**Research hexacopter with a payload arm, for painting on walls**

**Who needs it and why**
- University laboratories that study contact flight: drawing, painting and probing on walls that people can't easily reach.
- Ordinary drones lean when they push, so the tool skids. Researchers need steady strokes and a record of the forces.

**Volume**
- 3 a year.

**The job**
- Press a soft paint pen on an upright wall with 2 to 8 N. A stroke drags up to 3.5 N along the wall, in any direction.
- Keep the pen square to the wall while pressing and moving.
- Reach at least 200 mm past the foremost spinning part.
- Record contact force and moment on all axes.
- Fly 9 minutes on one charge.

**Size and mass**
- Take-off mass under 6.5 kg.
- Ready to fly: within 1.5 m across and 1.6 m front to back.
- Packed for a van: within 1.5 x 0.6 x 0.6 m. The payload arm may come off.

**Must work with**
- The laboratory's computer: board 100 x 90 mm, holes 92 x 82 mm, 12 V, 15 W.
- Its autopilot: 36 mm square, holes on a 30.5 mm square, 5 V.
- Its tether: two data cables (5 and 4.4 mm), a thin 5 A supply pair for the electronics only, and a restraining strip. The cables may be pulled with 60 N.
- Motion capture with reflective balls, which must show the heading. Satellite positioning outdoors.

**Environment and safety**
- Dry halls and calm weather; splashes of water-based paint.
- Landings at three times the weight, all on one side.
- A short circuit in one rotor's supply must not cut off the others.
- The pilot can stop all rotors by radio; a person beside the aircraft can isolate them.

---

**Pushing without leaning**

The parts weigh 5.5 kg and the wiring about 0.4 kg, so I size the lift for 6.0 kg, or 59 N. With flat rotors, an 8 N push needs a lean of atan(8/59) = 7.7 degrees. At the end of an 850 mm pole that moves the pen by about 115 mm, so the pole would need a driven joint. Swivelling rotors would avoid the lean, but add six actuators. I fix six rotors, each tilted 30 degrees about its own arm, alternately one way and the other. They give side force in every direction while the body stays level, and the pole can be rigid.

Hover takes 59/(6 x cos 30) = 11.4 N per rotor. For an 8 N push, the two side rotors rise to 16.7 N and the other four fall to 8.7 N. A sideways drag of 3.5 N at 0.85 m adds 3.0 N m of yaw, or 3.0/(6 x 0.5 x 0.48) = 2.1 N per rotor. The worst rotor then gives 18.8 N. At 15 degrees of tilt the push alone would need 20.5 N. At 45 degrees hover would take about 35% more power.

**Rotors and arms**

A 3510 motor with a 14 inch propeller gives 19 N at 0.41 N m and 20 A, which leaves 1% over the 18.8 N. Its 30 A peak, 0.6 N m, corresponds to about 28 N. It drives the propeller directly, on its own ball bearings. Each rotor turns so that its drag adds to the yaw of its tilted thrust.

The rotors stand on a 480 mm radius. Seen from above, neighbouring discs stay about 120 mm apart, even where two lean toward each other, and the front discs stay about 99 mm from the pole's axis.

The arms are 25 x 23 mm carbon tubes. At peak thrust the bending at the root clamp is 28 N x 0.384 m = 10.8 N m, which over 435 mm³ gives 25 MPa. A 3 mm pin at each end of the tube sets tilt and radius, so the angle lies in the drilled tube and all six motor mounts are alike. The rotor's axis crosses the arm's axis, so thrust doesn't twist the tube.

**Folding four arms, and keeping them open**

The van's 0.6 m width calls for folding. The two side arms stay fixed, each in two clamps. The other four turn 50 degrees toward them on upright bushes. Tilted thrust and the motor's reaction also swing an arm sideways: at peak, 28 x 0.5 x 0.442 + 0.6 x 0.87 = 6.7 N m. Friction under a thumb screw is a poor lock for that, so the screw carries a 9 mm spigot through a seat in the bottom plate into the arm's sleeve. It takes 6.7/0.050 = 134 N, or 3.7 MPa on the nylon. The spigot is wider than the plate's curved slot, so the arm can't fold until the screw is eight turns out, against a lock nut.

**A hub of two plates**

Two 2 mm plates, 210 mm across and 34 mm apart, hold the arms between them. A folding arm can press upward on the top plate with 24 N x 442/62 = 171 N. At a 45 mm lever, the 40 mm strip between the plate's windows then sees up to about 290 MPa. I choose 7075-T6, which yields at about 1.7 times that. Carbon laminate would save about 70 g a plate; the mass limit lets me do without it, but the 9 minutes may yet call for it.

**Pole, force sensor and pen**

The six-axis sensor sits at the pole's root. At the tip, its 255 g would push the battery some 140 mm further back. The pole is a 14 x 12 mm carbon tube, bonded 104 mm deep in a nylon socket. A 3.5 N drag gives 1.8 N m at the socket's mouth, or 15 MPa.

A rigid pole needs something soft at its end, because the aircraft can't hold its distance to a millimetre. The pen slides 60 mm on a spring of 0.9 mm wire with 11 coils: 70,000 x 0.9⁴/(8 x 15.3³ x 11) = 0.15 N/mm. Fitted 4 mm short of its free length, it gives 0.6 N out and 9.3 N in. That leaves 10 mm of travel to spare at 2 N and 9 mm at 8 N; a slide of 20 mm at 0.35 N/mm would leave less than 2 mm and about 1 mm. The guide's stem and the slider's boss reach into the spring from both ends, so that it can't bow. Sideways drag loads the two guide bushes with about 35 N in all. Plain bushes with a friction of 0.2 would add 7 N and spoil light strokes; linear ball bushes on a hardened 5 mm shaft add about 0.1 N.

**Power, tether and balance**

Six motors draw 120 A rated and 180 A at peak. The 22.2 V, 8 Ah battery gives 200 A. A board under the hub splits this into six branches, each with its own 40 A fuse and 35 A controller. There is no common fuse, which could stop all rotors at once. Battery and tether feed the electronics through a diode each, so the tether never drives a rotor.

Supply leads run inside the arms. In folding arms they lie in waves, as slack for the fold. The tether's cables are gripped at the right skid, away from the rotors.

Two rails under the hub carry battery and computer. The battery sits 85 mm behind the centre, against the pole. It slides in its straps, and its hangers slide on the rails, to trim the balance. A mast lifts the satellite receiver and its compass 117 mm above the hub. Twelve marker balls at uneven radii and heights show the heading.

**Making three a year**

No piece justifies a mould or a die. Hub plates are drilled and milled from sheet, motor plates laser cut, and light plates routed from phenolic laminate. Clamps, mounts and brackets are milled from 6061-T6, with each tube seat cut in one set-up. Sleeves, tees, the tether's anchor and the pole socket are printed in nylon powder, with 0.3 mm of bond play round the tubes. Their pivot and pin holes are reamed afterwards. Tubes, motors, sensor and plugs are bought.

**Assembly and service**

Arms and legs are built on the bench. The bottom plate gets its bushes, then saddles and legs, sensor, board, fixed arms and folding arms. The arms are plugged in before the top plate closes the hub. Tray, battery and electronics follow, then the pole, and the propellers last. Leg bolts enter the saddles from below and clamp screws from above, so a leg or the top plate comes off without freeing a fixed arm. Four screws release the pole.

**Check against the brief**

- Pen force 2 to 8 N: met by calculation, 0.6 to 9.3 N, with 9 mm or more of travel to spare at both ends. A drift of 9 mm still changes the force by 1.3 N, so the distance held in flight is to be tested.
- Square to the wall with 3.5 N of drag: not shown. The worst rotor needs 18.8 of its 19 N, too little to spare on an estimated mass. A lighter frame or larger rotors must widen that; steadiness to be tested.
- Reach 200 mm: met, 270 mm with the pen out and 210 mm pushed in.
- Force and moment on all axes: the sensor reads all six, but its range isn't settled. It must cover 9.3 N and 3.5 x 0.70 = 2.5 N m besides the pole's weight; its zero must be taken with the pole fitted.
- 9 minutes: missed. Hover scales to 6 x 444 W x (11.4/19)^1.5 = 1.24 kW. With electronics, 178 Wh lasts 8.5 minutes to empty, and under 7 with a fifth kept back. A 10 Ah pack alone doesn't mend that: it brings the aircraft to 6.3 kg, where four fifths of 222 Wh last about 8 minutes and the worst rotor needs 19.3 N of its 19 N. With that pack the aircraft may weigh 5.8 kg at most, so 0.5 kg must come off, or the rotors must grow. Pack, frame and rotors have to be worked out together, and a timed flight with the pen pressing must confirm them.
- Mass under 6.5 kg: 5.9 kg estimated, and 6.0 kg allowed for, to be weighed. The outside switch, the splash hood, the lacquer and the putty must fit in the 0.1 kg left.
- Ready to fly: met, 1.32 of 1.5 m across and 1.45 of 1.6 m long.
- Packed: met with the pole off and the propellers along the arms, 1.32 x 0.48 x 0.54 m of 1.5 x 0.6 x 0.6 m.
- Computer, autopilot, motion capture and satellite positioning: met. The computer has its 92 x 82 mm holes and 12 V, 5 A for its 15 W; the autopilot its 30.5 mm square and 5 V, 2 A. The balls on the arms stand at radii from 214 to 280 mm, and the satellite receiver on its mast.
- Tether at 60 N: grip to be tested. At rated thrust the aircraft can pull 40 N, but at peak about 87 N, so the restraint must be tied shorter than the cables.
- Landing at three times the weight: to be tested. With 177 N right under it, the strut sees only 25 MPa. On a skid's end the same load puts about 98 MPa in the strut and 220 MPa in the skid's tube, and loads the nylon tee hard, whose stress has to be worked out first.
- Short circuit in one branch: to be tested. Each branch has its own fuse, but the shared supply dips until it blows, and the other controllers must ride through that. The battery plug and shunt remain common to all six.
- Stopping: met by the radio kill switch, missed for a person beside the aircraft. Arming switch and battery plug lie inside the ring of propellers, so a person may reach for them only once the rotors stand still. The battery lead needs an isolating switch worked from outside the ring; how it stays closed in flight has to be worked out, as all six rotors will hang on it.
- Splashes of paint: missed away from the pen. The slider's tube covers the ball bushes, and its slot faces down behind the pen's plate. Distribution board and computer are to be lacquered all over but for their sockets, and soft sealing putty is to close the gaps round the autopilot's plugs once they are in; neither is in the model yet. Even then the motors, the fan and the sockets of board and computer stay open. Board and computer need a splash hood that leaves the fan its air and the cables their way; the motors must be a splash-proof make of the same thrust, weight and bolt circle, still to be found.

One weak spot remains at the folds. The lock's clearance of about 0.25 mm could let a rotor swing some 2 mm either way if the thumb screw isn't tight. The sleeve's 9.4 mm seat must be printed smaller and reamed to 9.1 mm, which leaves about 0.9 mm.

The model that follows still lacks the outside switch, the splash hood, the lacquer and putty, and the splash-proof motors, without which I release it for no flight. It also lacks the reamed lock seats, the pack, and the lighter frame or larger rotors, for 9 minutes and thrust to spare, which I want in before delivery.

design.py (build123d, millimetres) builds the pieces and their assembly, and ends with product, the parts list, where each made piece names the folder of its shop programs. Its other words: bodies: what moves as one, the first standing still; joins: how the copies of a body hold; joints: a tree, each at 0 in the pose drawn; after: joints that move first; holds_by: the pair that keeps a setting, or hand, or load; stops: copies that meet at the end of a range; springs: their two ends; cables: drawn only; order: each copy with the way it comes from, and how far; show: about six seconds of the product at work; comes_out: pulls right out; yearly: how many are made in a year; spec: the ratings, loads, sizes and flows of such a product; drives: what moves each axis; tools: tool points with their payload; balances: it walks, flies, swims or balances. Part 1 of 3:

FILE: design.py
"""Fully actuated painting hexacopter: six rotors tilted sideways in turn, and a pole with a sprung sponge pen."""

import math

from build123d import *


# ---------------------------------------------------------------- airframe
ARM_Z = 340  # arm axes above the floor
ROTOR_R = 480
TILT = 30  # about the arm, alternating
AZIMUTH = {1: 120, 2: 180, 3: 240, 4: 300, 5: 0, 6: 60}  # the pole points to 90
BLADE_ANGLE = {1: 25, 2: 10, 3: 21, 4: 4, 5: -13, 6: 95}
ARMS = tuple(AZIMUTH)
FIXED = (2, 5)
FOLD_WAY = {1: 1, 3: -1, 4: 1, 6: -1}  # each folds toward its fixed neighbour
FOLD = 50  # until the tilted motors lie side by side
TUBE_D, TUBE_WALL = 25, 1
ARM_L, ARM_ROOT = 405, 44
M3_CLEAR, M4_CLEAR, M6_CLEAR = 3.4, 4.5, 6.6
SPLIT = 0.3  # each half of a clamp stops this far short of the tube's axis
SLIT, LEAD_IN, SPACER_D, COUNTERBORE_D, WASHER_M3 = 1.5, 0.6, 6, 6, (7, 3.2, 0.5)
DOWEL_D, DOWEL_SHORT, DOWEL_LONG, DOWEL_FIT = 3, 6, 8, 0.02  # dowels are so tight in one reamed hole and so free in the other
TILT_HOLE = 3.05  # in the arm tubes, where a dowel at each end sets the tilt and the radius
BOND = 0.3  # play of a tube that is bonded in sintered nylon

PLATE_T, THIN_T = 2, 1.5
HUB_AF, HUB_GAP, HUB_OPENING = 210, 34, 56
Z_FLOOR, Z_CEILING = ARM_Z - HUB_GAP / 2, ARM_Z + HUB_GAP / 2
Z_UNDER, Z_TOP = Z_FLOOR - PLATE_T, Z_CEILING + PLATE_T
SIDE_WINDOW_R, END_WINDOW_R, GROMMET_HOLE = 71, 62, 20
ROOT_CLAMP_X = (52, 92)
ROOT_CLAMP_W, ROOT_CLAMP_T, ROOT_BOLT_Y, ROOT_SINK, TOP_SCREW_Y = 42, 8, 16, 3.5, 9
END_BOLT_X, END_BOLT_Y, END_ROW_Y, NOSE_DOWEL_X = 10, 94, 100, 11.5
POST_X, POST_Y, POST_L = 31, 19, 10  # standoffs of the deck above and of the distribution board below
RING_AF, RING_T = 88, 3
PIVOT_R, BUSH_D, BUSH_PLAY, BUSH_THREAD = 38, 6, 0.05, 12
SLEEVE_D, SLEEVE_L, SLEEVE_PLAY, SLEEVE_PAD, SLEEVE_PIN_SINK = 31, 62, 0.3, (21, 16), 0.5
LOCK_X, LOCK_Y, LOCK_SLOT, LOCK_LUG, LOCK_LUG_H = 46, 20, 5.6, 15, 14  # thumb screw, from the pivot
LOCK_D, LOCK_PITCH, LOCK_L, LOCK_RELIEF, LOCK_TURNS = 5, 0.8, 22, (3.8, 1.6), 8
LOCK_NUT_AF, LOCK_NUT_Z = 8, 8.5  # ISO 7040 M5, above the bottom plate
SPIGOT_D, SPIGOT_L, SEAT = 9, 6, (9.7, 9.1)  # the screw's spigot passes a seat that is wider than the slot, and enters the sleeve
KNOB_D, KNOB_T, KNOB_NECK, KNOB_H = 18, 4, 13, 7
LOCK_REACH, LOCK_LEAD = math.hypot(LOCK_X, LOCK_Y), math.degrees(math.atan2(LOCK_Y, LOCK_X))
OVERSWING = round(math.degrees((SEAT[1] - LOCK_D) / 2 / LOCK_REACH), 1)  # of an unlocked arm, past its seat

# ---------------------------------------------------------------- motor mount, from the rotor's axis; x outward
RING_X, RING_W, RING_OD, RING_BLEND = (-65, -42), 18, 29, 8
EAR_W, EAR_Y, CAP_EAR = 40, 16.3, 5
MOUNT_H, MOUNT_W, MOUNT_HALF = 8, 46, 30
MOUNT_WINDOW, MOUNT_BAY = 30, (32, 37)
MOUNT_BOLT_X, MOUNT_BOLT_Y = 22, 19
NOSE_H, NOSE_LOW, NOSE_ROOT, NOSE_TIP, NOSE_TIP_W, NOSE_WALL = 13, 7, 16, 50, 30, 3
Z_SHELF = SPLIT - NOSE_H
Z_MOTOR = MOUNT_H + PLATE_T
ESC = (44, 26, 9)

# ---------------------------------------------------------------- motor 3510 and propeller 14 x 4.8
MOTOR_D, MOTOR_H, MOTOR_PCD, MOTOR_BASE_T = 42, 32, 25, 5
STATOR_D, STATOR_T, STATOR_Z, TEETH, MAGNETS = 35, 10, 11, 12, 14
BEARING_Z, BEARING_OD, BEARING_W, SHAFT_D, BEARING_TUBE = (2, 6.6, 21), 9, 4, 4, 12
FLUX_Z, FLUX_TOP, FLUX_BORE = 7, 25, 39.6
PROP_D, PROP_PITCH, PROP_HUB_D, PROP_HUB_T, PROP_SCREW_Y = 356, 122, 22, 6, 6
BLADE = ((9, 11, 4.4), (20, 18, 4.2), (36, 28, 3.8), (58, 36, 3.4), (85, 36, 3), (115, 31, 2.4), (145, 23, 1.8), (167, 15, 1.3), (PROP_D / 2, 6, 0.8))  # radius, chord, thickness
WASHER_D, WASHER_T = 20, 2

# ---------------------------------------------------------------- landing gear
SKID_X, SKID_Z, SKID_D, SKID_L = 168, 13, 16, 470
LEG_LEAN, STRUT_L, STRUT_FOOT = 12, 290, 14
LEG_AXIS_L = (Z_UNDER - SKID_Z) / math.cos(math.radians(LEG_LEAN))
LEG_TOP_X = SKID_X - (Z_UNDER - SKID_Z) * math.tan(math.radians(LEG_LEAN))
LEG_SEAT = LEG_AXIS_L - STRUT_FOOT - STRUT_L  # the strut's end below the bracket's top, along the leg
LEG_HEAD, LEG_BOSS_L, LEG_BOSS_D, LEG_EAR, LEG_EAR_W = 15, 42, 30, 22, 14
LEG_W, LEG_FLANGE_T, LEG_FLANGE_X = 40, 7, 47
LEG_SHOULDER, LEG_POCKET, LEG_POCKET_X, LEG_CORE = -3, (30, 22, 6.5), -33, 22  # lightening
LEG_SCREW_X, LEG_SCREW_Z = 18, (22, 35)
COLLAR_FROM, COLLAR_L = 183, 80  # sleeve on the strut, from the skid
TEE_UP, TEE_L = 48, 60
CAP_L, CAP_END, CAP_BORE = 28, 4, 15.5  # stretched over the skid
PAD_L, PAD_W, PAD_H = 90, 44, 32
PAD_AT = ((SKID_X, -205), (-SKID_X, 35))
ANCHOR_Y, ANCHOR_WALL = 32, 1.2
ANCHOR = ((0, -26, 42, 46), (50, -30, 56, 58), (105, -24, 68, 56), (150, -16, 76, 44))  # along the skid, inner side, outer side, height
ANCHOR_WAY, ANCHOR_WAY_D, ANCHOR_COLLAR, ANCHOR_WEB = (22, 14), 14, (21, 22), 3  # opening for the supply pair, collar on the skid
GRIP_AT, GRIP_TURN, GRIP_WAY = (46, 136, 44), -17, (-7, -26)  # the tether's clamp, and the opening behind it
GRIP, GRIP_SEAT, GRIP_SCREW_X, GRIP_RIB = (40, 18, 6.5), 14, 15, 0.15  # its ribs stand this share of a cable's diameter into each side
TETHER = {"red": (-8.5, 2.5), "black": (-5, 2.5), "autopilot": (0.5, 4.4), "computer": (7, 5)}  # place across the clamp, diameter
TETHER_PULL = 60  # newtons: more than the aircraft can pull at rated thrust, but less than at peak

# ---------------------------------------------------------------- rails, battery and computer
RAIL_X, RAIL_Z, RAIL_D, RAIL_L, RAIL_TAIL = 80, 309, 10, 420, -235
HANGER_Y, HANGER_W, HANGER_BEAM, HANGER_HALF, HANGER_SCREW_X = (-125, 38), 12, 8, 48, 41
HANGER_PINCH_X, PINCH, PINCH_NUT_AF = RAIL_X + 12, 11, 5.5
TRAY_Z, TRAY_W, TRAY_Y = 255, 104, (-138, 50)
Z_TRAY_TOP = TRAY_Z + PLATE_T
BATTERY, BATTERY_Y = (70, 166, 50), -85  # behind the centre, to balance the pole
BATTERY_PAD, BATTERY_PAD_Y, BATTERY_PAD_T = (62, 126), -70, 2
STRAP_Y, STRAP_W, STRAP_T = (-103, -28), 20, 1.5
CARRIER, CARRIER_Y, CARRIER_HOLES, CARRIER_POST, COVER_POST = (100, 90), -27, (92, 82), 35, 10
PCB_T, COVER_T = 1.6, 1
Z_CARRIER = Z_TRAY_TOP + CARRIER_POST
Z_COVER = Z_CARRIER + PCB_T + COVER_POST
MODULE, SINK_H, PORTS = (87, 50, 8), 16, (56, 14, 9)
FAN, FAN_T, FAN_HOLES, FAN_BORE, FAN_HUB = 40, 10, 32, 37.4, 21
PDB, PDB_Y, PDB_CORNER, PDB_HOLE, PDB_TAIL_POST = (76, 122), -7, 4, 3.2, (0, -35)  # distribution board
Z_PDB = Z_UNDER - POST_L - PCB_T
BATTERY_PLUG, XT60, XT30 = (24, 24, 11), (16, 15.5, 8.1), (10, 10.2, 5.2)  # length, width and thickness of a male half
BATTERY_PITCH, XT60_PITCH, XT30_PITCH, SHROUD, PLUG_GRIP, COUPLING_L = 11, 7.2, 5, 0.8, 0.02, 36
BRANCH_R, LEAD_PAD_Y, TETHER_PAD, TETHER_SETBACK = 19, (-48.5, -61.5), (25.4, 33), 3.1
PDB_WIRE_HOLE = {"battery": 5, "tether": 1.9, "converter": 1.8, "motor": 4.5}
PDB_PLUG = (0, 50.5)

# ---------------------------------------------------------------- on the hub
DECK = (72, 62)
Z_DECK = Z_TOP + RING_T + POST_L
CASE, CASE_Y, CASE_WALL, CASE_BOSS_H, LID_H, DAMPER_T = 42, 7, 1.5, 7, 7, 3
FMU, FMU_HOLES = 36, 30.5  # the 30.5 square of flight controllers
Z_CASE = Z_DECK + PLATE_T + DAMPER_T
Z_LID = Z_CASE + CASE_BOSS_H + PCB_T
MAST_AT, MAST_D, MAST_L, MAST_FOOT_T, MAST_FLANGE, MAST_SEAT_T = (72, 38), 6, 105, 10, 8, 2
PUCK_D, PUCK_T = 64, 14
Z_PUCK = Z_TOP + MAST_FOOT_T + MAST_L + MAST_SEAT_T
CONVERTER, RADIO, RECEIVER = (56, 40, 22), (48, 30, 14), (24, 40, 10)
CONVERTER_AT = Location((60, -53, Z_TOP), (0, 0, 19))
RADIO_AT = Location((-60, -50, Z_TOP), (0, 0, 12))
RECEIVER_AT = Location((-58, 46, Z_TOP))
SWITCH_AT = Location((30, 60, Z_TOP))
BALL_D, BIG_BALL_D, PEG_D, POST_ROOT = 14, 19, 4, 8
POST_SHORT, POST_LONG, SADDLE_SHORT, SADDLE_LONG = 21, 38, 35, 52
MARKER_R = {1: 224, 2: 224, 3: 232, 4: 280, 5: 214, 6: 232}  # uneven, so that the tracker knows the heading
TIE_R, TIE_W, TIE_T = 372, 3.6, 1.2
LEAD_D, LEAD_WINDOW, LEAD_WINDOW_Y = 6, (22, 32), -58  # the battery leads rise through the bottom plate and are tied on it
LEAD_TIE_X = LEAD_D + 0.3
SLACK_H, SLACK_PITCH, SLACK_BENDS = 7, 45, 6  # a folding arm's supply pair lies in waves in its tube, and pays out round the bush as the arm folds

# ---------------------------------------------------------------- force sensor, pole and pen; distances along +y
BRACKET_Y, BRACKET_T, BRACKET_SIDE, LUG_Y, LUG_W, LUG_T = 109, 4, 58, 88, 30, 6
SENSOR_D, SENSOR_T, SENSOR_HOLES = 75, 33, 42
SENSOR_DOWEL_X, DOWEL_SLOT, PILOT_PLAY = 24.5, 4, 0.3
TOOL_PCD, TOOL_PILOT, TOOL_PIN, TOOL_PIN_L = 50, 31.5, 6, 12  # ISO 9409-1-50-4-M6
SENSOR_Y = BRACKET_Y + BRACKET_T
SOCKET_Y, SOCKET_L, SOCKET_FLANGE = SENSOR_Y + SENSOR_T, 178, 8
LIMITER_D, M6_WASHER_T = 8, 1.6  # metal sleeves take the screws' squeeze off the nylon flange
POLE_D, POLE_L, POLE_Y = 14, 465, 220
GUIDE_D, GUIDE_L, GUIDE_BORE, GUIDE_SOCKET, GUIDE_STEM, GUIDE_LAND = 18, 66, 14.1, 20, (14, 19), 6  # mostly inside the slider
GUIDE_Y = POLE_Y + POLE_L - GUIDE_SOCKET
PEN_SHAFT_D, PEN_SHAFT_L, BALL_BUSH_D, BALL_BUSH_L, BALL_BUSH_Z, BALL_BUSH_PLAY = 5, 125, 10, 15, (21, 49), 0.04
STOP_Z, STOP_SEAT, STOP_HEAD = (sum(BALL_BUSH_Z) + BALL_BUSH_L) / 2, 8.5, 5.5  # the stop screw, underneath between the bushes
PEN_TRAVEL = 60  # 2 to 8 N, with 9 mm or more to spare at both ends
SLIDER_Y, SLIDER_L, SLIDER_D, SLIDER_BORE, DISC_D, DISC_T = 695, 115, 24, 19.5, 96, 2
SLIDER_FLOOR, SLIDER_BOSS, SLIDER_SEAT = 3, (14, 15), PEN_SHAFT_D + 0.05
PEN_PLATE, PEN_SCREW_R = 100, 38
PEN_Y = SLIDER_Y + SLIDER_L
SPRING_Y = GUIDE_Y + GUIDE_L - GUIDE_STEM[1]  # on the guide's shoulder, round its stem
SPRING_D, SPRING_WIRE, SPRING_COILS, SPRING_FREE = 16.2, 0.9, 11, 99
SPRING_L = PEN_Y - SLIDER_FLOOR - SPRING_Y
SPONGE_D, SPONGE_SHANK = 60, 6  # a dome, whose patch grows with the force
TIP_Y = PEN_Y + THIN_T + SPONGE_SHANK + SPONGE_D / 2

UP = (Align.CENTER, Align.CENTER, Align.MIN)
DOWN = (Align.CENTER, Align.CENTER, Align.MAX)
CUT = Mode.SUBTRACT


def polar(radius, angle):
    return radius * math.cos(math.radians(angle)), radius * math.sin(math.radians(angle))


def lead_in(diameter):
    """Cuts the mouth of a bore that runs down from each current place."""
    Cone(diameter / 2, diameter / 2 + LEAD_IN, LEAD_IN, align=DOWN, mode=CUT)


def corners(x, y):
    return [(-x, -y), (x, -y), (x, y), (-x, y)]


PIVOTS = [polar(PIVOT_R, AZIMUTH[n]) for n in FOLD_WAY]
ROOT_BOLTS = [(side * x, y) for side in (-1, 1) for x in ROOT_CLAMP_X for y in (-ROOT_BOLT_Y, ROOT_BOLT_Y)]
ROOT_DOWELS = [(side * x, 0) for x in ROOT_CLAMP_X for side in (-1, 1)]
MAST_BOLTS = [(x, TOP_SCREW_Y) for x in ROOT_CLAMP_X]
TOP_SCREWS = [(side * x, y) for side in (-1, 1) for x in ROOT_CLAMP_X for y in (-TOP_SCREW_Y, TOP_SCREW_Y)]
TAIL_BOLTS, NOSE_BOLTS = corners(END_BOLT_X, END_BOLT_Y)[:2], corners(END_BOLT_X, END_BOLT_Y)[2:]
NOSE_DOWELS = [(side * NOSE_DOWEL_X, END_ROW_Y) for side in (-1, 1)]
DECK_POSTS = corners(POST_X, POST_Y)
PDB_POSTS = [*DECK_POSTS, PDB_TAIL_POST]
PDB_PADS = {"battery": [(0, y) for y in LEAD_PAD_Y], "converter": [(0, side * XT30_PITCH / 2) for side in (-1, 1)],
            "tether": [(TETHER_PAD[0], TETHER_PAD[1] - side * XT30_PITCH / 2) for side in (-1, 1)]}  # plus, minus
MOUNT_BOLTS = corners(MOUNT_BOLT_X, MOUNT_BOLT_Y)
CLAMP_SCREWS = [(x, y) for x in RING_X for y in (-EAR_Y, EAR_Y)]
MOTOR_SCREWS = [polar(MOTOR_PCD / 2, 45 + 90 * k) for k in range(4)]
PROP_SCREWS = [(0, -PROP_SCREW_Y), (0, PROP_SCREW_Y)]
CARRIER_SCREWS = [(x, y + CARRIER_Y) for x, y in corners(CARRIER_HOLES[0] / 2, CARRIER_HOLES[1] / 2)]
HANGER_SCREWS = [(x, y) for y in HANGER_Y for x in (-HANGER_SCREW_X, HANGER_SCREW_X)]
CASE_SCREWS = corners(FMU_HOLES / 2, FMU_HOLES / 2)
FAN_SCREWS = corners(FAN_HOLES / 2, FAN_HOLES / 2)
GRIP_SCREWS = [(-GRIP_SCREW_X, 0), (GRIP_SCREW_X, 0)]
GRIP_PLACE = Location(GRIP_AT, (0, 0, GRIP_TURN))
SENSOR_DOWELS = [(-SENSOR_DOWEL_X, 0), (SENSOR_DOWEL_X, 0)]
SENSOR_SCREWS = corners(SENSOR_HOLES / 2, SENSOR_HOLES / 2)
TOOL_SCREWS = [polar(TOOL_PCD / 2, 45 + 90 * k) for k in range(4)]
TOOL_PIN_AT = (0, -TOOL_PCD / 2)
PEN_SCREWS = [polar(PEN_SCREW_R, 90 * k) for k in range(4)]


def branch_pads(n):
    """Plus and minus of arm n on the distribution board."""
    (x, y), (dx, dy) = polar(BRANCH_R, AZIMUTH[n]), polar(XT60_PITCH / 2, AZIMUTH[n] + 90)
    return (x - dx, y - dy), (x + dx, y + dy)


def lock_at(n, folded):
    """Where the thumb screw of arm n lies in the hub plate when the arm is folded so many degrees."""
    (px, py), (x, y) = polar(PIVOT_R, AZIMUTH[n]), polar(LOCK_REACH, AZIMUTH[n] + FOLD_WAY[n] * (folded - LOCK_LEAD))
    return px + x, py + y


# ================================================================ hub
def hub_outline():
    with BuildSketch() as outline:
        RegularPolygon(HUB_AF / 2, 12, major_radius=False, rotation=15)
        fillet(outline.vertices(), 12)
        Circle(HUB_OPENING / 2, mode=CUT)
        for angle in (30, 150, 210, 330):  # lightening windows
            with Locations(Location(polar(SIDE_WINDOW_R, angle), angle)):
                RectangleRounded(28, 22, 6, mode=CUT)
        with GridLocations(sum(ROOT_CLAMP_X), 0, 2, 1):
            RectangleRounded(26, 20, 5, mode=CUT)
        with Locations((0, END_WINDOW_R)):
            Circle(GROMMET_HOLE / 2, mode=CUT)
        with Locations(*PIVOTS, *DECK_POSTS, *TAIL_BOLTS, *NOSE_BOLTS):
            Circle(M3_CLEAR / 2, mode=CUT)
    return outline.sketch


def make_top_plate():
    outline = hub_outline()
    with BuildPart() as plate:
        extrude(outline, amount=PLATE_T)
        with BuildSketch():
            with Locations((0, -END_WINDOW_R)):
                RectangleRounded(22, 18, 5)
            with Locations(*TOP_SCREWS):
                Circle(M3_CLEAR / 2)
        extrude(amount=PLATE_T, mode=CUT)
    return plate.part


def make_bottom_plate():
    outline = hub_outline()
    with BuildPart() as plate:
        extrude(outline, amount=PLATE_T)
        with BuildSketch():  # the ends of these slots stop the folding arms
            for n in FOLD_WAY:
                SlotArc(Edge.make_three_point_arc(lock_at(n, 0), lock_at(n, FOLD / 2), lock_at(n, FOLD)), LOCK_SLOT)
                with Locations(lock_at(n, 0)):  # long toward the pivot, for the scatter of the printed sleeve
                    SlotOverall(*SEAT, rotation=AZIMUTH[n] - FOLD_WAY[n] * LOCK_LEAD)
            with Locations((0, LEAD_WINDOW_Y)):
                RectangleRounded(*LEAD_WINDOW, 5)
            with Locations((0, -END_ROW_Y)), GridLocations(2 * LEAD_TIE_X + TIE_T, 0, 2, 1):
                Circle(M4_CLEAR / 2)  # for the tie of the battery leads
            with Locations(*ROOT_BOLTS, PDB_TAIL_POST):
                Circle(M3_CLEAR / 2)
            with Locations(*ROOT_DOWELS, *NOSE_DOWELS):
                Circle((DOWEL_D + DOWEL_FIT) / 2)
        extrude(amount=PLATE_T, mode=CUT)
    return plate.part


def make_hub_ring():
    with BuildPart() as ring:
        with BuildSketch() as outline:
            RegularPolygon(RING_AF / 2, 8, major_radius=False, rotation=22.5)
            RegularPolygon(HUB_OPENING / 2, 8, major_radius=False, rotation=22.5, mode=CUT)
            fillet(outline.vertices(), 5)
            with PolarLocations((RING_AF + HUB_OPENING) / 4, 4):
                SlotOverall(20, 6, rotation=90, mode=CUT)
            with Locations(*PIVOTS, *DECK_POSTS):
                Circle(M3_CLEAR / 2, mode=CUT)
        extrude(amount=RING_T)
    return ring.part


def root_half():
    """Half of a fixed arm's clamp. The tube runs along z."""
    with BuildPart() as half:
        with BuildSketch() as outline:
            with Locations((0, SPLIT)):
                Rectangle(ROOT_CLAMP_W, HUB_GAP / 2 - SPLIT, align=(Align.CENTER, Align.MIN))
            chamfer(outline.vertices(), 0.6)
            Circle(TUBE_D / 2, mode=CUT)
        extrude(amount=ROOT_CLAMP_T / 2, both=True)
    return half.part


def make_root_saddle():
    """The lower half: dowelled to the bottom plate, and tapped for the leg's bolts from below and the clamp's from above."""
    half = root_half()
    with BuildPart() as saddle:
        add(half)
        with BuildSketch(Plane.XZ):
            Circle((DOWEL_D - DOWEL_FIT) / 2)
            with GridLocations(2 * ROOT_BOLT_Y, 0, 2, 1):
                Circle(3 / 2)  # tapped M3
        extrude(amount=-HUB_GAP, mode=CUT)
    return saddle.part


def make_root_clamp():
    """The upper half: its screws lie sunk under the top plate, which comes off without freeing the arm."""
    half = root_half()
    with BuildPart() as clamp:
        add(half)
        with Locations(Location((0, HUB_GAP / 2, 0), (-90, 0, 0))):
            with GridLocations(2 * ROOT_BOLT_Y, 0, 2, 1):
                CounterBoreHole(M3_CLEAR / 2, COUNTERBORE_D / 2, ROOT_SINK)
            with GridLocations(2 * TOP_SCREW_Y, 0, 2, 1):
                Hole(3 / 2)  # tapped M3
    return clamp.part


def make_hub_bush():
    with BuildPart() as bush:
        Cylinder((BUSH_D - BUSH_PLAY) / 2, HUB_GAP, align=UP)
        chamfer(bush.edges().filter_by(GeomType.CIRCLE), 0.3)
        with Locations((0, 0, 0), (0, 0, HUB_GAP - BUSH_THREAD)):
            Cylinder(3 / 2, BUSH_THREAD, align=UP, mode=CUT)  # tapped M3
    return bush.part


def make_right_fold_sleeve():
    """Bonded on a folding arm's root and pinned to it. The pivot is the z axis, the arm runs along x and folds toward -y."""
    seat, half, (pad, width) = ARM_ROOT - PIVOT_R, HUB_GAP / 2, SLEEVE_PAD
    with BuildPart() as sleeve:
        with BuildSketch(Plane.YZ.offset(seat)):
            Circle(SLEEVE_D / 2)
        extrude(amount=SLEEVE_L - seat)
        with BuildSketch(Plane.XY.offset(-half)):  # nose and pads, which run between the plates
            Circle(BUSH_D)
            Polygon((0, -BUSH_D), (seat, -width / 2), (pad, -width / 2), (pad, width / 2), (seat, width / 2), (0, BUSH_D), align=None)
            with Locations((SLEEVE_L - pad / 2, 0)):
                Rectangle(pad, width)
        extrude(amount=HUB_GAP - SLEEVE_PLAY)
        with BuildSketch(Plane.XY.offset(-half)):  # lug for the lock
            with Locations((LOCK_X, LOCK_Y)):
                Circle(LOCK_LUG / 2)
                Rectangle(LOCK_LUG, LOCK_Y, align=(Align.CENTER, Align.MAX))
        extrude(amount=LOCK_LUG_H)
        with BuildSketch(Plane.YZ.offset(seat)):
            Circle((TUBE_D + BOND) / 2)
        extrude(amount=SLEEVE_L, mode=CUT)
        with Locations((seat, 0, 0)):  # way for the leads, on both sides of the bush
            Box(20, SLEEVE_D + 2, TUBE_D - 2 * TUBE_WALL, align=(Align.MAX, Align.CENTER, Align.CENTER), mode=CUT)
        with Locations(Location((SLEEVE_L, 0, 0), (0, 90, 0))):
            lead_in(TUBE_D + BOND)
        Cylinder(BUSH_D / 2, HUB_GAP + 2, mode=CUT)  # reamed
        with Locations(Location((0, 0, -half), (180, 0, 0))):
            lead_in(BUSH_D)
        with Locations((ROOT_CLAMP_X[0] - PIVOT_R, 0, 0)):
            Cylinder((DOWEL_D - DOWEL_FIT) / 2, half, align=DOWN, mode=CUT)  # reamed
        with Locations((LOCK_X, LOCK_Y, -half)):
            Cylinder(LOCK_SLOT / 2, LOCK_LUG_H, align=UP, mode=CUT)
            Cylinder((SPIGOT_D + 0.4) / 2, SPIGOT_L - PLATE_T + 0.5, align=UP, mode=CUT)
        with BuildSketch(Plane.XY.offset(LOCK_NUT_Z - half)), Locations((LOCK_X, LOCK_Y)):
            RegularPolygon((LOCK_NUT_AF + BOND) / 2, 6, major_radius=False)
        extrude(amount=LOCK_LUG_H, mode=CUT)
    return sleeve.part


def make_left_fold_sleeve():
    right = make_right_fold_sleeve()
    with BuildPart() as sleeve:
        add(right)
        mirror(about=Plane.XZ, mode=Mode.REPLACE)
    return sleeve.part


def make_thumb_screw():
    """Knurled. Its neck clamps the bottom plate and its spigot locks the arm; only eight turns against the lock nut let the arm fold."""
    thread, root = LOCK_D / 2, LOCK_RELIEF[0] / 2
    with BuildPart() as screw:
        with BuildSketch(Plane.XZ):
            Polygon((0, -LOCK_L), (root, -LOCK_L), (thread, thread - root - LOCK_L), (thread, -SPIGOT_L - LOCK_RELIEF[1]), (root, -SPIGOT_L - LOCK_RELIEF[1]), (root, -SPIGOT_L),
                    (SPIGOT_D / 2 - 0.3, -SPIGOT_L), (SPIGOT_D / 2, 0.3 - SPIGOT_L), (SPIGOT_D / 2, 0), (KNOB_NECK / 2, 0), (KNOB_NECK / 2, KNOB_H - KNOB_T),
                    (KNOB_D / 2, KNOB_H - KNOB_T), (KNOB_D / 2, KNOB_H), (0, KNOB_H), align=None)
        revolve(axis=Axis.Z)
    return screw.part


def make_grommet():
    """In the cable way of each hub plate, whose underside is z = 0."""
    with BuildPart() as grommet:
        with Locations((0, 0, PLATE_T / 2)):
            Cylinder(GROMMET_HOLE / 2 + 2, PLATE_T + 4)
            Cylinder(GROMMET_HOLE / 2 - 2.5, PLATE_T + 4, mode=CUT)
        fillet(grommet.edges().filter_by(GeomType.CIRCLE), 1.2)
        with BuildSketch():
            Circle(GROMMET_HOLE)
            Circle(GROMMET_HOLE / 2, mode=CUT)
        extrude(amount=PLATE_T, mode=CUT)
    return grommet.part


# ================================================================ motor mount
def make_motor_mount():
    """The upper halves of both clamps, and the frame that carries the motor plate."""
    tail, neck = RING_X[0] - RING_W / 2, RING_X[1] + RING_W / 2
    with BuildPart() as mount:
        with BuildSketch(Plane.XY.offset(SPLIT)) as outline:
            Polygon((tail, -EAR_W / 2), (neck, -EAR_W / 2), (neck + 6, -MOUNT_W / 2), (MOUNT_HALF, -MOUNT_W / 2),
                    (MOUNT_HALF, MOUNT_W / 2), (neck + 6, MOUNT_W / 2), (neck, EAR_W / 2), (tail, EAR_W / 2), align=None)
            fillet([v for v in outline.vertices() if abs(v.X - neck) < 0.1], 8)
            fillet([v for v in outline.vertices() if v.X < tail + 0.1 or v.X > MOUNT_HALF - 0.1], 3)
        extrude(amount=MOUNT_H - SPLIT)
        for x in RING_X:
            with BuildSketch(Plane.YZ.offset(x)) as arch:
                Circle(RING_OD / 2)
                Rectangle(EAR_W - 6, 2 * MOUNT_H)
                fillet([v for v in arch.vertices() if v.Y > 0 and abs(v.X) < RING_OD / 2], RING_BLEND)
                with Locations((0, SPLIT)):
                    Rectangle(EAR_W, RING_OD, align=(Align.CENTER, Align.MIN), mode=Mode.INTERSECT)
            extrude(amount=RING_W / 2, both=True)
        with BuildSketch():
            with Locations((neck, 0)):
                RectangleRounded(MOUNT_HALF - 4 - neck, MOUNT_WINDOW, 4.5, align=(Align.MIN, Align.CENTER))
            RectangleRounded(*MOUNT_BAY, 4.5)
        extrude(amount=MOUNT_H, mode=CUT)
        with BuildSketch(Plane.YZ.offset(tail)):
            Circle(TUBE_D / 2)
        extrude(amount=neck - tail + 4, mode=CUT)
        with Locations(*MOUNT_BOLTS):
            Cylinder(M3_CLEAR / 2, MOUNT_H, align=UP, mode=CUT)
        with Locations(*CLAMP_SCREWS):
            Cylinder(3 / 2, RING_OD, align=UP, mode=CUT)  # tapped M3
        with Locations((RING_X[0], 0)):
            Cylinder((DOWEL_D - DOWEL_FIT) / 2, RING_OD, align=UP, mode=CUT)  # for the tilt pin
    return mount.part


def make_clamp_cap():
    """The tube runs along z."""
    with BuildPart() as cap:
        with BuildSketch() as outline:
            Circle(RING_OD / 2)
            Rectangle(EAR_W, 2 * (SPLIT + CAP_EAR))
            with Locations((0, SPLIT)):
                Rectangle(EAR_W, RING_OD, align=(Align.CENTER, Align.MIN), mode=Mode.INTERSECT)
            chamfer([v for v in outline.vertices() if abs(v.X) > EAR_W / 2 - 0.1], 0.6)
            fillet([v for v in outline.vertices() if abs(v.X) < RING_OD / 2 and v.Y > 1], 2.1)
            Circle(TUBE_D / 2, mode=CUT)
        extrude(amount=RING_W / 2, both=True)
        with BuildSketch(Plane.XZ), Locations((-EAR_Y, 0), (EAR_Y, 0)):
            Circle(M3_CLEAR / 2)
        extrude(amount=-RING_OD, mode=CUT)
        with BuildSketch(Plane.XZ.offset(-SPLIT - CAP_EAR)), Locations((-EAR_Y, 0), (EAR_Y, 0)):
            Circle(3)  # spot faces
        extrude(amount=-RING_OD, mode=CUT)
    return cap.part


def make_mount_nose():
    """Outer spacer of the two plates, and the bumper of the arm's end."""
    with BuildPart() as nose:
        with BuildSketch() as outline:
            Polygon((NOSE_ROOT, -MOUNT_W / 2), (NOSE_TIP - 10, -MOUNT_W / 2), (NOSE_TIP, -NOSE_TIP_W / 2), (NOSE_TIP, NOSE_TIP_W / 2),
                    (NOSE_TIP - 10, MOUNT_W / 2), (NOSE_ROOT, MOUNT_W / 2), align=None)
            fillet(outline.vertices(), 3)
            with Locations((NOSE_TIP - NOSE_WALL, 0)):
                RectangleRounded(NOSE_TIP, MOUNT_WINDOW, 4.5, align=(Align.MAX, Align.CENTER), mode=CUT)
        extrude(amount=NOSE_H)
        with Locations((MOUNT_HALF, 0, NOSE_LOW)):
            Box(NOSE_TIP, 2 * MOUNT_W, NOSE_H, align=(Align.MIN, Align.CENTER, Align.MIN), mode=CUT)
        with Locations(*MOUNT_BOLTS[1:3]):
            Cylinder(M3_CLEAR / 2, NOSE_H, align=UP, mode=CUT)
    return nose.part


def make_motor_plate():
    with BuildPart() as plate:
        with BuildSketch() as outline:
            Rectangle(2 * MOUNT_HALF, MOUNT_W)
            with Locations((-MOUNT_HALF, 0)):
                Rectangle(16, 12, mode=CUT)  # way for the phase leads
            fillet(outline.vertices(), 2.5)
            Circle(5, mode=CUT)
            with Locations(*MOUNT_BOLTS, *MOTOR_SCREWS):
                Circle(M3_CLEAR / 2, mode=CUT)
        extrude(amount=PLATE_T)
    return plate.part


def make_controller_plate():
    with BuildPart() as plate:
        with BuildSketch():
            RectangleRounded(2 * MOUNT_HALF - 4, MOUNT_W, 3)
            with GridLocations(12, 0, 3, 1):
                SlotOverall(18, 5, rotation=90, mode=CUT)  # cooling slots
            with Locations(*MOUNT_BOLTS):
                Circle(M3_CLEAR / 2, mode=CUT)
        extrude(amount=THIN_T)
    return plate.part


def make_speed_controller():
    with BuildPart() as case:
        Box(*ESC, align=UP)
        fillet(case.edges().filter_by(Axis.X), 1.5)
        with Locations((9, 0, ESC[2])), GridLocations(0, 3.5, 1, 6):
            Box(22, 1.8, 3, mode=CUT)
    return case.part


# ================================================================ motor, as sold, and propellers
def make_motor_base():
    with BuildPart() as base:
        Cylinder(MOTOR_D / 2 - 0.5, MOTOR_BASE_T + 1.5, align=UP)
        chamfer(base.edges().sort_by(Axis.Z)[0], 2)
        with Locations((0, 0, MOTOR_BASE_T)):
            Cylinder(MOTOR_D / 2 - 2, 2, align=UP, mode=CUT)
        Cylinder(BEARING_TUBE / 2, FLUX_TOP, align=UP)
        with BuildSketch(), PolarLocations(13.5, 4):
            SlotOverall(10, 6, rotation=90)  # air ways
        extrude(amount=MOTOR_BASE_T, mode=CUT)
        with Locations(*MOTOR_SCREWS):
            Cylinder(3 / 2, MOTOR_BASE_T, align=UP, mode=CUT)
        Cylinder(BEARING_OD / 2 - 1, FLUX_TOP, align=UP, mode=CUT)
        Cylinder(BEARING_OD / 2, BEARING_Z[1] + BEARING_W, align=UP, mode=CUT)
        with Locations((0, 0, BEARING_Z[2])):
            Cylinder(BEARING_OD / 2, BEARING_W, align=UP, mode=CUT)
    return base.part


def make_motor_stator():
    """Twelve wound teeth on a laminated ring."""
    with BuildPart() as stator:
        with BuildSketch(Plane.XY.offset(STATOR_Z)):
            Circle(STATOR_D / 2)
            Circle(STATOR_D / 2 - 1.2, mode=CUT)
            with PolarLocations(STATOR_D / 2, TEETH, 180 / TEETH):
                Rectangle(4, 1.8, mode=CUT)
            with PolarLocations(12, TEETH):
                Rectangle(10, 2.6)
            Circle(8.5)
            Circle(BEARING_TUBE / 2, mode=CUT)
        extrude(amount=STATOR_T)
        with BuildSketch(Plane.XY.offset(STATOR_Z - 3)), PolarLocations(0, TEETH):
            Polygon((9.2, -2.1), (15.6, -3.7), (15.6, 3.7), (9.2, 2.1), align=None)
        extrude(amount=STATOR_T + 6)
    return stator.part


def make_motor_flux_ring():
    """The steel ring with its fourteen magnets."""
    with BuildPart() as ring:
        with BuildSketch(Plane.XY.offset(FLUX_Z)):
            Circle(MOTOR_D / 2)
            Circle(FLUX_BORE / 2, mode=CUT)
        extrude(amount=FLUX_TOP - FLUX_Z)
        with BuildSketch(Plane.XY.offset(STATOR_Z)), PolarLocations(STATOR_D / 2 + 0.3, MAGNETS):
            Rectangle(2.2, 6.4, align=(Align.MIN, Align.CENTER))
        extrude(amount=STATOR_T)
    return ring.part


def make_motor_bell():
    """The spoked cap with its shaft."""
    rim, shaft, top = MOTOR_D / 2, SHAFT_D / 2 - 0.01, MOTOR_H + PROP_HUB_T
    with BuildPart() as bell:
        with BuildSketch(Plane.XZ):
            Polygon((0, 0.4), (shaft, 0.4), (shaft, 1.3), (1.6, 1.3), (1.6, 1.95), (shaft, 1.95), (shaft, FLUX_TOP + 0.05), (2.8, FLUX_TOP + 0.05),
                    (2.8, 26.5), (rim - 2, 26.5), (rim - 2, FLUX_TOP), (rim, FLUX_TOP), (rim, 27), (rim - 4, 29.5), (10, 30.5), (10, MOTOR_H),
                    (shaft, MOTOR_H), (shaft, top - 0.4), (shaft - 0.4, top), (0, top), align=None)
        revolve(axis=Axis.Z)
        with BuildSketch(Plane.XY.offset(FLUX_TOP)), PolarLocations(14.5, 6, 30):
            SlotOverall(10, 6.5, rotation=90)
        extrude(amount=MOTOR_H, mode=CUT)
        with Locations(*[(x, y, 26) for x, y in PROP_SCREWS]):
            Cylinder(3 / 2, MOTOR_H, align=UP, mode=CUT)
    return bell.part


def make_motor_bearing():
    with BuildPart() as bearing:
        Cylinder(BEARING_OD / 2, BEARING_W, align=UP)
        Cylinder(SHAFT_D / 2, BEARING_W, align=UP, mode=CUT)
    return bearing.part


def make_motor_clip():
    with BuildPart() as clip:
        with BuildSketch(Plane.XY.offset(1.35)):
            Circle(3.5)
            Circle(1.6, mode=CUT)
            Rectangle(4, 2.6, align=(Align.MIN, Align.CENTER), mode=CUT)
        extrude(amount=0.6)
    return clip.part


def blade_section(radius, chord, thick, hand):
    """A cambered section at its pitch angle; the leading edge is the high one."""
    angle = min(math.degrees(math.atan(PROP_PITCH / (2 * math.pi * radius))), 0.8 * (radius - 8), 21)
    camber = 0.035 * chord * min(1, (radius - 8) / 30)
    stations = ((1, 0.06), (0.75, 0.55), (0.5, 0.88), (0.28, 1), (0.1, 0.78), (0.02, 0.38))  # share of the chord, of the thickness

    def point(share, height):
        y, z = (0.42 - share) * chord, height + camber * (4 * share * (1 - share) - 0.6)
        c, s = polar(1, angle)
        return radius, hand * (y * c - z * s), y * s + z * c + PROP_HUB_T / 2

    points = [point(s, t * thick / 2) for s, t in stations] + [point(0, 0)] + [point(s, -t * thick / 2) for s, t in stations[::-1]]
    return Face(Wire([Edge.make_spline([Vector(p) for p in points], parameters=list(range(len(points)))), Edge.make_line(points[-1], points[0])]))


def propeller(hand):
    sections = [blade_section(*row, hand) for row in BLADE]
    with BuildPart() as blade:
        loft(sections)
    with BuildPart() as prop:
        Cylinder(PROP_HUB_D / 2, PROP_HUB_T, align=UP)
        with PolarLocations(0, 2):
            add(blade.part)
        Cylinder(SHAFT_D / 2, PROP_HUB_T, align=UP, mode=CUT)
        with Locations(*PROP_SCREWS):
            Cylinder(3.2 / 2, PROP_HUB_T, align=UP, mode=CUT)
    return prop.part


def make_cw_propeller():
    return propeller(-1)


def make_ccw_propeller():
    return propeller(1)


def make_propeller_washer():
    with BuildPart() as washer:
        with BuildSketch():
            SlotOverall(WASHER_D, 11, rotation=90)
            Circle(M4_CLEAR / 2, mode=CUT)
            with Locations(*PROP_SCREWS):
                Circle(M3_CLEAR / 2, mode=CUT)
        extrude(amount=WASHER_T)
    return washer.part


# ================================================================ tubes, bought cut to length
def tube(diameter, length):
    with BuildPart() as part:
        Cylinder(diameter / 2, length, align=UP)
        chamfer(part.edges().filter_by(GeomType.CIRCLE), 0.4)
        Cylinder(diameter / 2 - TUBE_WALL, length, align=UP, mode=CUT)
    return part.part


def arm_tube(hand):
    """The angle between its two holes sets the rotor's tilt. The root's hole points along x, which is down."""
    plain = tube(TUBE_D, ARM_L)
    with BuildPart() as arm:
        add(plain)
        for radius, angle in ((ROOT_CLAMP_X[0], 0), (ROTOR_R + RING_X[0], 180 - hand * TILT)):
            with Locations(Location((0, 0, radius - ARM_ROOT), (0, 0, angle))):
                Cylinder(TILT_HOLE / 2, TUBE_D, rotation=(0, 90, 0), align=UP, mode=CUT)
    return arm.part


def make_cw_arm_tube():
    return arm_tube(1)


def make_ccw_arm_tube():
    return arm_tube(-1)


def make_leg_strut():
    return tube(TUBE_D, STRUT_L)


def make_skid():
    return tube(SKID_D, SKID_L)


def make_payload_rail():
    return tube(RAIL_D, RAIL_L)


def make_pole():
    return tube(POLE_D, POLE_L)


# ================================================================ landing gear
def on_leg(x, z):
    """A place of the hub's x, z plane in the leg bracket's, whose z runs up the leg from the hub's underside."""
    c, s = polar(1, LEG_LEAN)
    x, z = x - LEG_TOP_X, z - Z_UNDER
    return x * c + z * s, z * c - x * s


def make_leg_bracket():
    step_x = RAIL_X - 9
    rise = math.tan(math.radians(LEG_LEAN))
    step = on_leg(step_x, Z_UNDER - LEG_FLANGE_T)
    with BuildPart() as bracket:
        with BuildSketch(Plane.XZ) as profile:
            Polygon(on_leg(LEG_FLANGE_X, Z_UNDER), on_leg(LEG_FLANGE_X, Z_UNDER - LEG_FLANGE_T), step, (step[0], -LEG_HEAD),
                    (LEG_EAR, -LEG_HEAD), (LEG_EAR, -7), (12, -12 * rise), align=None)
            fillet([v for v in profile.vertices() if abs(v.X - step[0]) < 0.1 and v.Y > -LEG_HEAD + 1], 5.5)
            with Locations(on_leg(RAIL_X, RAIL_Z)):
                Circle((RAIL_D + 0.1) / 2, mode=CUT)
        extrude(amount=LEG_W / 2, both=True)
        with BuildSketch(Plane.XY.offset(-LEG_HEAD)) as boss:
            Circle(LEG_BOSS_D / 2)
            Rectangle(LEG_EAR, LEG_EAR_W, align=(Align.MIN, Align.CENTER))
            fillet([v for v in boss.vertices() if 5 < v.X < LEG_EAR - 1], 4.2)
        extrude(amount=LEG_HEAD - LEG_BOSS_L)
        with BuildSketch(Plane.XY.offset(-LEG_BOSS_L)) as plan:
            add(boss.sketch_local)
            with Locations((LEG_SHOULDER, 0)):
                Rectangle(RAIL_X, LEG_W + 2, align=(Align.MAX, Align.CENTER))
            fillet([v for v in plan.vertices() if abs(v.X - LEG_SHOULDER) < 0.1 and abs(v.Y) < LEG_W / 2], 4.2)
            with Locations((LEG_POCKET_X, 0)):
                RectangleRounded(*LEG_POCKET, mode=CUT)
            Circle(LEG_CORE / 2, mode=CUT)
        extrude(amount=2 * LEG_BOSS_L, mode=Mode.INTERSECT)
        with Locations((0, 0, -LEG_SEAT)):
            Cylinder(TUBE_D / 2, LEG_BOSS_L, align=DOWN, mode=CUT)
        with Locations((LEG_CORE / 2 - 1, 0, 0)):
            Box(LEG_EAR, SLIT, 3 * LEG_BOSS_L, align=(Align.MIN, Align.CENTER, Align.CENTER), mode=CUT)
        for diameter, way in ((M3_CLEAR, 1), (3, -1)):  # pinch screws: clear on one side, tapped on the other
            with BuildSketch(Plane.XZ), Locations(*[(LEG_SCREW_X, -z) for z in LEG_SCREW_Z]):
                Circle(diameter / 2)
            extrude(amount=way * LEG_W / 2, mode=CUT)
        for x in ROOT_CLAMP_X:  # its bolts go up into the root saddles
            u, w = on_leg(x, Z_UNDER - LEG_FLANGE_T)
            with Locations(*[Location((u, y, w), (0, LEG_LEAN, 0)) for y in (-ROOT_BOLT_Y, ROOT_BOLT_Y)]):
                Cylinder(M3_CLEAR / 2, LEG_HEAD, align=UP, mode=CUT)
                Cylinder(COUNTERBORE_D / 2, LEG_HEAD, align=DOWN, mode=CUT)
    return bracket.part


def make_leg_sleeve():
    bore = (TUBE_D + BOND) / 2
    with BuildPart() as sleeve:
        with BuildSketch(Plane.XZ):
            Polygon((bore, 0), (15, 0), (16.5, 3), (16.5, 22), (14.5, 26), (14.5, COLLAR_L), (bore + LEAD_IN, COLLAR_L), (bore, COLLAR_L - LEAD_IN), align=None)
        revolve(axis=Axis.Z)
    return sleeve.part


def make_skid_tee():
    """The skid runs along y and the strut up z; both are bonded."""
    with BuildPart() as tee:
        Cylinder(SKID_D / 2 + 2.5, TEE_L, rotation=(90, 0, 0))
        with Locations((0, 0, -2)):
            Cone(SKID_D / 2 + 2, TUBE_D / 2 + 3, STRUT_FOOT, align=UP)
        with Locations((0, 0, TEE_UP)):
            Cylinder(TUBE_D / 2 + 3, TEE_UP - STRUT_FOOT + 2, align=DOWN)
        with BuildSketch(Plane.YZ):  # webs
            Polygon((-TEE_L / 2 + 1, 0), (TEE_L / 2 - 1, 0), (TEE_L / 2 - 1, 10), (13, 26), (-13, 26), (-TEE_L / 2 + 1, 10), align=None)
        extrude(amount=2.5, both=True)
        Cylinder((SKID_D + BOND) / 2, TEE_L, rotation=(90, 0, 0), mode=CUT)
        with Locations((0, 0, STRUT_FOOT)):
            Cylinder((TUBE_D + BOND) / 2, TEE_UP, align=UP, mode=CUT)
        with Locations((0, 0, TEE_UP)):
            lead_in(TUBE_D + BOND)
        with Locations(*[Location((0, end * TEE_L / 2, 0), (-90 * end, 0, 0)) for end in (-1, 1)]):
            lead_in(SKID_D + BOND)
    return tee.part


def make_skid_cap():
    with BuildPart() as cap:
        Cylinder(SKID_Z, CAP_L, align=UP)
        fillet(cap.edges().sort_by(Axis.Z)[0], 7)
        chamfer(cap.edges().sort_by(Axis.Z)[-1], 3)
        with Locations((0, 0, CAP_END)):
            Cylinder(CAP_BORE / 2, CAP_L, align=UP, mode=CUT)
    return cap.part


def make_skid_pad():
    with BuildPart() as pad:
        with BuildSketch(Plane.XZ):
            with Locations((0, 1 - SKID_Z)):
                RectangleRounded(PAD_W, PAD_H, 11, align=(Align.CENTER, Align.MIN))
            Circle(SKID_D / 2, mode=CUT)
        extrude(amount=-PAD_L)
    return pad.part


def anchor_sections(wall):
    sections = []
    for k, (y, inner, outer, height) in enumerate(ANCHOR):
        y += 2 * wall * ((k == 0) - (k == len(ANCHOR) - 1))
        with BuildSketch(Plane.XZ.offset(-y)) as section, Locations(((inner + outer) / 2, height / 2 + 1 - SKID_Z)):
            RectangleRounded(outer - inner - 2 * wall, height - 2 * wall, 16 - wall)
        sections.append(section.sketch)
    return sections


def grip_grooves():
    """What the clamp leaves free for each cable: a groove with two ribs that bite its sheath."""
    end = GRIP[1] / 2
    with BuildPart() as grooves:
        for x, diameter in TETHER.values():
            wide, rib = diameter / 2, diameter * (1 / 2 - GRIP_RIB)
            side = [(wide, 2), (rib, 3), (rib, 4), (wide, 5), (wide, end - 1), (wide + 0.4, end), (0, end)]
            with BuildSketch(), Locations((x, 0)):
                Polygon(*[(r, -y) for r, y in side[::-1]], *side, align=None)
            revolve(axis=Axis((x, 0, 0), (0, 1, 0)))
    return grooves.part


def make_tether_anchor():
    """A hollow horn on the right skid; a web leads the tether's pull from the clamp's seat to a collar."""
    outside, inside, grooves, length = anchor_sections(0), anchor_sections(ANCHOR_WALL), grip_grooves(), ANCHOR[-1][0]
    (x, y, z), (collar, collar_l) = GRIP_AT, ANCHOR_COLLAR
    with BuildPart() as anchor:
        loft(outside)
        loft(inside, mode=CUT)
        with BuildSketch(Plane.XZ.offset(-length)):
            Circle(collar / 2)
        extrude(amount=collar_l)
        with BuildSketch(Plane.XZ.offset(-y)):
            Polygon((0, -collar / 2 + 1), (x + GRIP_SCREW_X, z - GRIP_SEAT - 6), (x + GRIP_SCREW_X, z - 10), (x - GRIP[0] / 2, z - 10), (-collar / 4, collar / 4), align=None)
        extrude(amount=ANCHOR_WEB / 2, both=True)
        with BuildSketch(Plane(GRIP_PLACE)):
            RectangleRounded(*GRIP[:2], 3)
        extrude(amount=-GRIP_SEAT)
        with Locations(GRIP_PLACE):
            add(grooves, mode=CUT)
            with Locations(*GRIP_SCREWS):
                Cylinder(2, 7, align=DOWN, mode=CUT)  # for M3 inserts
            with Locations(GRIP_WAY):
                Cylinder(ANCHOR_WAY_D / 2, GRIP_SEAT + 6, mode=CUT)
        with BuildSketch(Plane.XZ):
            Circle((SKID_D + BOND) / 2)
        extrude(amount=-length, mode=CUT)
        with BuildSketch(Plane.XZ), Locations(ANCHOR_WAY):
            Circle(ANCHOR_WAY_D / 2)
        extrude(amount=-2 * ANCHOR_WALL - 1, mode=CUT)
    return anchor.part


def make_tether_clamp():
    """Screwed down on its seat, it squeezes each cable of the tether in a groove of its own."""
    grooves = grip_grooves()
    with BuildPart() as clamp:
        with BuildSketch():
            RectangleRounded(*GRIP[:2], 3)
            with Locations(*GRIP_SCREWS):
                Circle(M3_CLEAR / 2, mode=CUT)
        extrude(amount=GRIP[2])
        add(grooves, mode=CUT)
    return clamp.part


# ================================================================ battery and computer
def make_battery_hanger():
    """Pinched on both rails; loosened, it slides to trim the balance, as the battery does in its straps. The tray lies under z = 0."""
    eye = RAIL_Z - Z_TRAY_TOP
    with BuildPart() as hanger:
        with BuildSketch(Plane.XZ):
            Polygon((0, 0), (HANGER_HALF, 0), (RAIL_X + 3, eye - 4), (RAIL_X - 5, eye - 2), (HANGER_HALF - 3, HANGER_BEAM), (0, HANGER_BEAM), align=None)
            with Locations((RAIL_X, eye)):
                Circle(RAIL_D / 2 + 3)
                with Locations((0, -PINCH / 2)):
                    Rectangle(HANGER_PINCH_X - RAIL_X + 5.5, PINCH + 2.5, align=(Align.MIN, Align.MIN))
                Circle(RAIL_D / 2, mode=CUT)
                Rectangle(20, SLIT, align=(Align.MIN, Align.CENTER), mode=CUT)
            mirror(about=Plane.YZ)
        extrude(amount=HANGER_W / 2, both=True)
        with Locations(*[Location((x, y, eye), (-math.copysign(90, y), 0, 0)) for x, y in corners(RAIL_X, HANGER_W / 2)]):
            lead_in(RAIL_D)
        with Locations((-HANGER_PINCH_X, 0, eye), (HANGER_PINCH_X, 0, eye)):
            Cylinder(M3_CLEAR / 2, PINCH, mode=CUT)
        with BuildSketch(Plane.XY.offset(eye + PINCH / 2)), GridLocations(2 * HANGER_PINCH_X, 0, 2, 1):
            RegularPolygon((PINCH_NUT_AF + BOND) / 2, 6, major_radius=False)  # keeps the nut from turning
        extrude(amount=PINCH, mode=CUT)
        with Locations((-HANGER_SCREW_X, 0), (HANGER_SCREW_X, 0)):
            Cylinder(2, 6, align=UP, mode=CUT)  # for M3 inserts
    return hanger.part

def make_battery_tray():
    with BuildPart() as tray:
        with BuildSketch():
            with Locations((0, sum(TRAY_Y) / 2)):
                RectangleRounded(TRAY_W, TRAY_Y[1] - TRAY_Y[0], 6)
            with Locations(*[(x, y) for y in STRAP_Y for x in (-BATTERY[0] / 2 - 1, BATTERY[0] / 2 + 1)]):
                SlotOverall(STRAP_W + 6, 4, rotation=90, mode=CUT)
            with Locations((0, sum(STRAP_Y) / 2)):  # lightening windows
                RectangleRounded(44, 48, 6, mode=CUT)
            with Locations((0, STRAP_Y[1] + 34)):
                RectangleRounded(60, 38, 6, mode=CUT)
            with Locations(*HANGER_SCREWS, *CARRIER_SCREWS):
                Circle(M3_CLEAR / 2, mode=CUT)
        extrude(amount=PLATE_T)
    return tray.part


def make_battery_pad():
    with BuildPart() as pad:
        with BuildSketch():
            RectangleRounded(*BATTERY_PAD, 5)
        extrude(amount=BATTERY_PAD_T)
    return pad.part


def make_battery():
    with BuildPart() as pack:
        Box(*BATTERY, align=DOWN)
        fillet(pack.edges(), 4)
    return pack.part


def make_battery_strap():
    """Round the pack and over the tray, whose top is z = 0."""
    height = PLATE_T + BATTERY_PAD_T + BATTERY[2]
    with BuildPart() as strap:
        with BuildSketch(Plane.XZ), Locations((0, -height / 2)):
            RectangleRounded(BATTERY[0] + 2 * STRAP_T, height + 2 * STRAP_T, 1 + STRAP_T)
            RectangleRounded(BATTERY[0], height, 1, mode=CUT)
        extrude(amount=STRAP_W / 2, both=True)
    return strap.part


def carrier_outline(hole):
    with BuildSketch() as outline:
        RectangleRounded(*CARRIER, 3)
        with GridLocations(*CARRIER_HOLES, 2, 2):
            Circle(hole / 2, mode=CUT)
    return outline.sketch


def make_computer_carrier():
    outline = carrier_outline(3.2)
    with BuildPart() as carrier:
        extrude(outline, amount=PCB_T)
        with Locations((-22, -22, PCB_T), (2, -30, PCB_T), (-10, 4, PCB_T)):
            Box(12, 12, 1.5, align=UP)
    return carrier.part


def make_computer_module():
    with BuildPart() as module:
        Box(*MODULE, align=DOWN)
        fillet(module.edges().filter_by(Axis.Z), 2)
    return module.part


def make_computer_heat_sink():
    """The fan sits on four bosses in a bay of the fins, and its air leaves along them at both ends."""
    with BuildPart() as sink:
        Box(*MODULE[:2], SINK_H, align=DOWN)
        with Locations((0, 0, -2)), GridLocations(0, 5.4, 1, 9):
            Box(MODULE[0], 4.2, SINK_H, align=DOWN, mode=CUT)
        with Locations((0, 0, FAN_T - SINK_H)):
            Box(FAN + 1, FAN + 1, FAN_T, align=DOWN, mode=CUT)
        with Locations(*FAN_SCREWS):
            Cylinder(3.2, SINK_H - FAN_T, align=DOWN)
            Cylinder(3 / 2, SINK_H - FAN_T, align=DOWN, mode=CUT)
    return sink.part


def make_fan_frame():
    """The air leaves toward -z, and the lead toward -y."""
    with BuildPart() as frame:
        with BuildSketch():
            RectangleRounded(FAN, FAN, 3.4)
            Circle(FAN_BORE / 2, mode=CUT)
            with Locations(*FAN_SCREWS):
                Circle(3.5 / 2, mode=CUT)
        extrude(amount=FAN_T)
        with BuildSketch():  # the motor's base on three struts
            Circle(FAN_HUB / 2)
            with PolarLocations(0, 3, -90):
                Rectangle(FAN_BORE / 2 + 0.5, 3.8, align=(Align.MIN, Align.CENTER))
        extrude(amount=2)
    return frame.part


def make_fan_rotor():
    with BuildPart() as rotor:
        with Locations((0, 0, 6)):
            Cylinder(FAN_HUB / 2, 7.2)
            with PolarLocations((FAN_HUB + FAN_BORE) / 4 - 1, 7):
                Box(8, 9, 0.8, rotation=(38, 0, 0))
    return rotor.part


def make_computer_ports():
    """A row of three sockets, open toward +y."""
    with BuildPart() as ports:
        Box(*PORTS, align=(Align.CENTER, Align.MAX, Align.MIN))
        with Locations((0, 0, PORTS[2] / 2)), GridLocations(18, 0, 3, 1):
            Box(13, 4, 6.5, mode=CUT)
    return ports.part


def make_computer_cover():
    """Keeps the computer from the distribution board's solder joints"""
    outline = carrier_outline(M3_CLEAR)
    with BuildPart() as cover:
        extrude(outline, amount=COVER_T)
    return cover.part


def make_distribution_board():
    with BuildPart() as board:
        with BuildSketch():
            with Locations((0, PDB_Y)):
                RectangleRounded(*PDB, PDB_CORNER)
            with Locations(*PDB_POSTS):
                Circle(PDB_HOLE / 2, mode=CUT)
            for kind, pads in (*PDB_PADS.items(), *[("motor", branch_pads(n)) for n in ARMS]):
                with Locations(*pads):
                    Circle(PDB_WIRE_HOLE[kind] / 2, mode=CUT)
        extrude(amount=PCB_T)
    return board.part


def plug(length, width, thick, cable):
    """A moulded plug with its shroud along +x; its cable enters at the origin."""
    with BuildPart() as body:
        with BuildSketch(Plane.YZ) as outline:
            Rectangle(width, thick)
            chamfer(outline.vertices().group_by(Axis.X)[-1], thick / 4)
        extrude(amount=length)
        with Locations((length, 0, 0)):
            Box(length / 2, width - thick / 2 - 1, thick - 3, mode=CUT)
        with Locations((length / 4, 0, thick / 2), (length / 4, 0, -thick / 2)), GridLocations(2, 0, 3, 1):
            Box(0.8, cable, 0.8, mode=CUT)  # finger grooves
    return body.part


def keyed_section(size, inset, x):
    """Of a two-pole plug; the cut corners, at +y, key it and mark minus."""
    with BuildSketch(Plane.YZ.offset(x)) as section:
        Rectangle(size[1] - 2 * inset, size[2] - 2 * inset)
        chamfer(section.vertices().group_by(Axis.X)[-1], size[2] / 4 - inset / 2)
    return section.sketch


def male_half(size):
    """Its shroud opens toward +x; its leads enter at the origin."""
    outside, shroud = keyed_section(size, 0, 0), keyed_section(size, SHROUD, size[0] / 2)
    with BuildPart() as body:
        extrude(outside, amount=size[0])
        extrude(shroud, amount=size[0], mode=CUT)
    return body.part


def female_half(size):
    """Always on the live side. Its nose, toward +x, enters the other half's shroud."""
    outside, nose = keyed_section(size, 0, 0), keyed_section(size, SHROUD - PLUG_GRIP, 0)
    with BuildPart() as body:
        extrude(outside, amount=size[0] / 2)
        extrude(nose, amount=size[0])
    return body.part


def board_socket(size, pitch, hole):
    """Stands on a board, with two pins through it."""
    half = female_half(size)
    with BuildPart() as socket:
        add(half)
        with BuildSketch(Plane.YZ), GridLocations(pitch, 0, 2, 1):
            Circle(hole / 2 - 0.1)
        extrude(amount=-PCB_T - 1)
    return socket.part


def make_power_plug():
    return male_half(BATTERY_PLUG)


def make_power_socket():
    return female_half(BATTERY_PLUG)


def make_arm_socket():
    return board_socket(XT60, XT60_PITCH, PDB_WIRE_HOLE["motor"])


def make_arm_plug():
    return male_half(XT60)


def make_converter_socket():
    return board_socket(XT30, XT30_PITCH, PDB_WIRE_HOLE["converter"])


def make_supply_plug():
    return male_half(XT30)


def make_tether_inlet():
    """Lies on a board, with its two pins bent toward +z."""
    half, pin = male_half(XT30), PDB_WIRE_HOLE["tether"] - 0.2
    with BuildPart() as inlet:
        add(half)
        with BuildSketch(Plane.YZ), GridLocations(XT30_PITCH, 0, 2, 1):
            Rectangle(pin + 0.2, pin + 0.2)
        extrude(amount=-TETHER_SETBACK - pin / 2 - 0.1)
        with Locations((-TETHER_SETBACK, 0)), GridLocations(0, XT30_PITCH, 1, 2):
            Cylinder(pin / 2, XT30[2] / 2 + PCB_T + 1, align=UP)
    return inlet.part


def make_tether_socket():
    return female_half(XT30)


def make_lead_coupling():
    with BuildPart() as coupling:
        with BuildSketch(Plane.YZ):
            SlotOverall(2 * BATTERY_PITCH, BATTERY_PITCH)
        extrude(amount=COUPLING_L)
    return coupling.part


def make_balance_plug():
    return plug(16, 20, 6, 10)


def make_data_plug():
    return plug(30, 14, 10, 8)
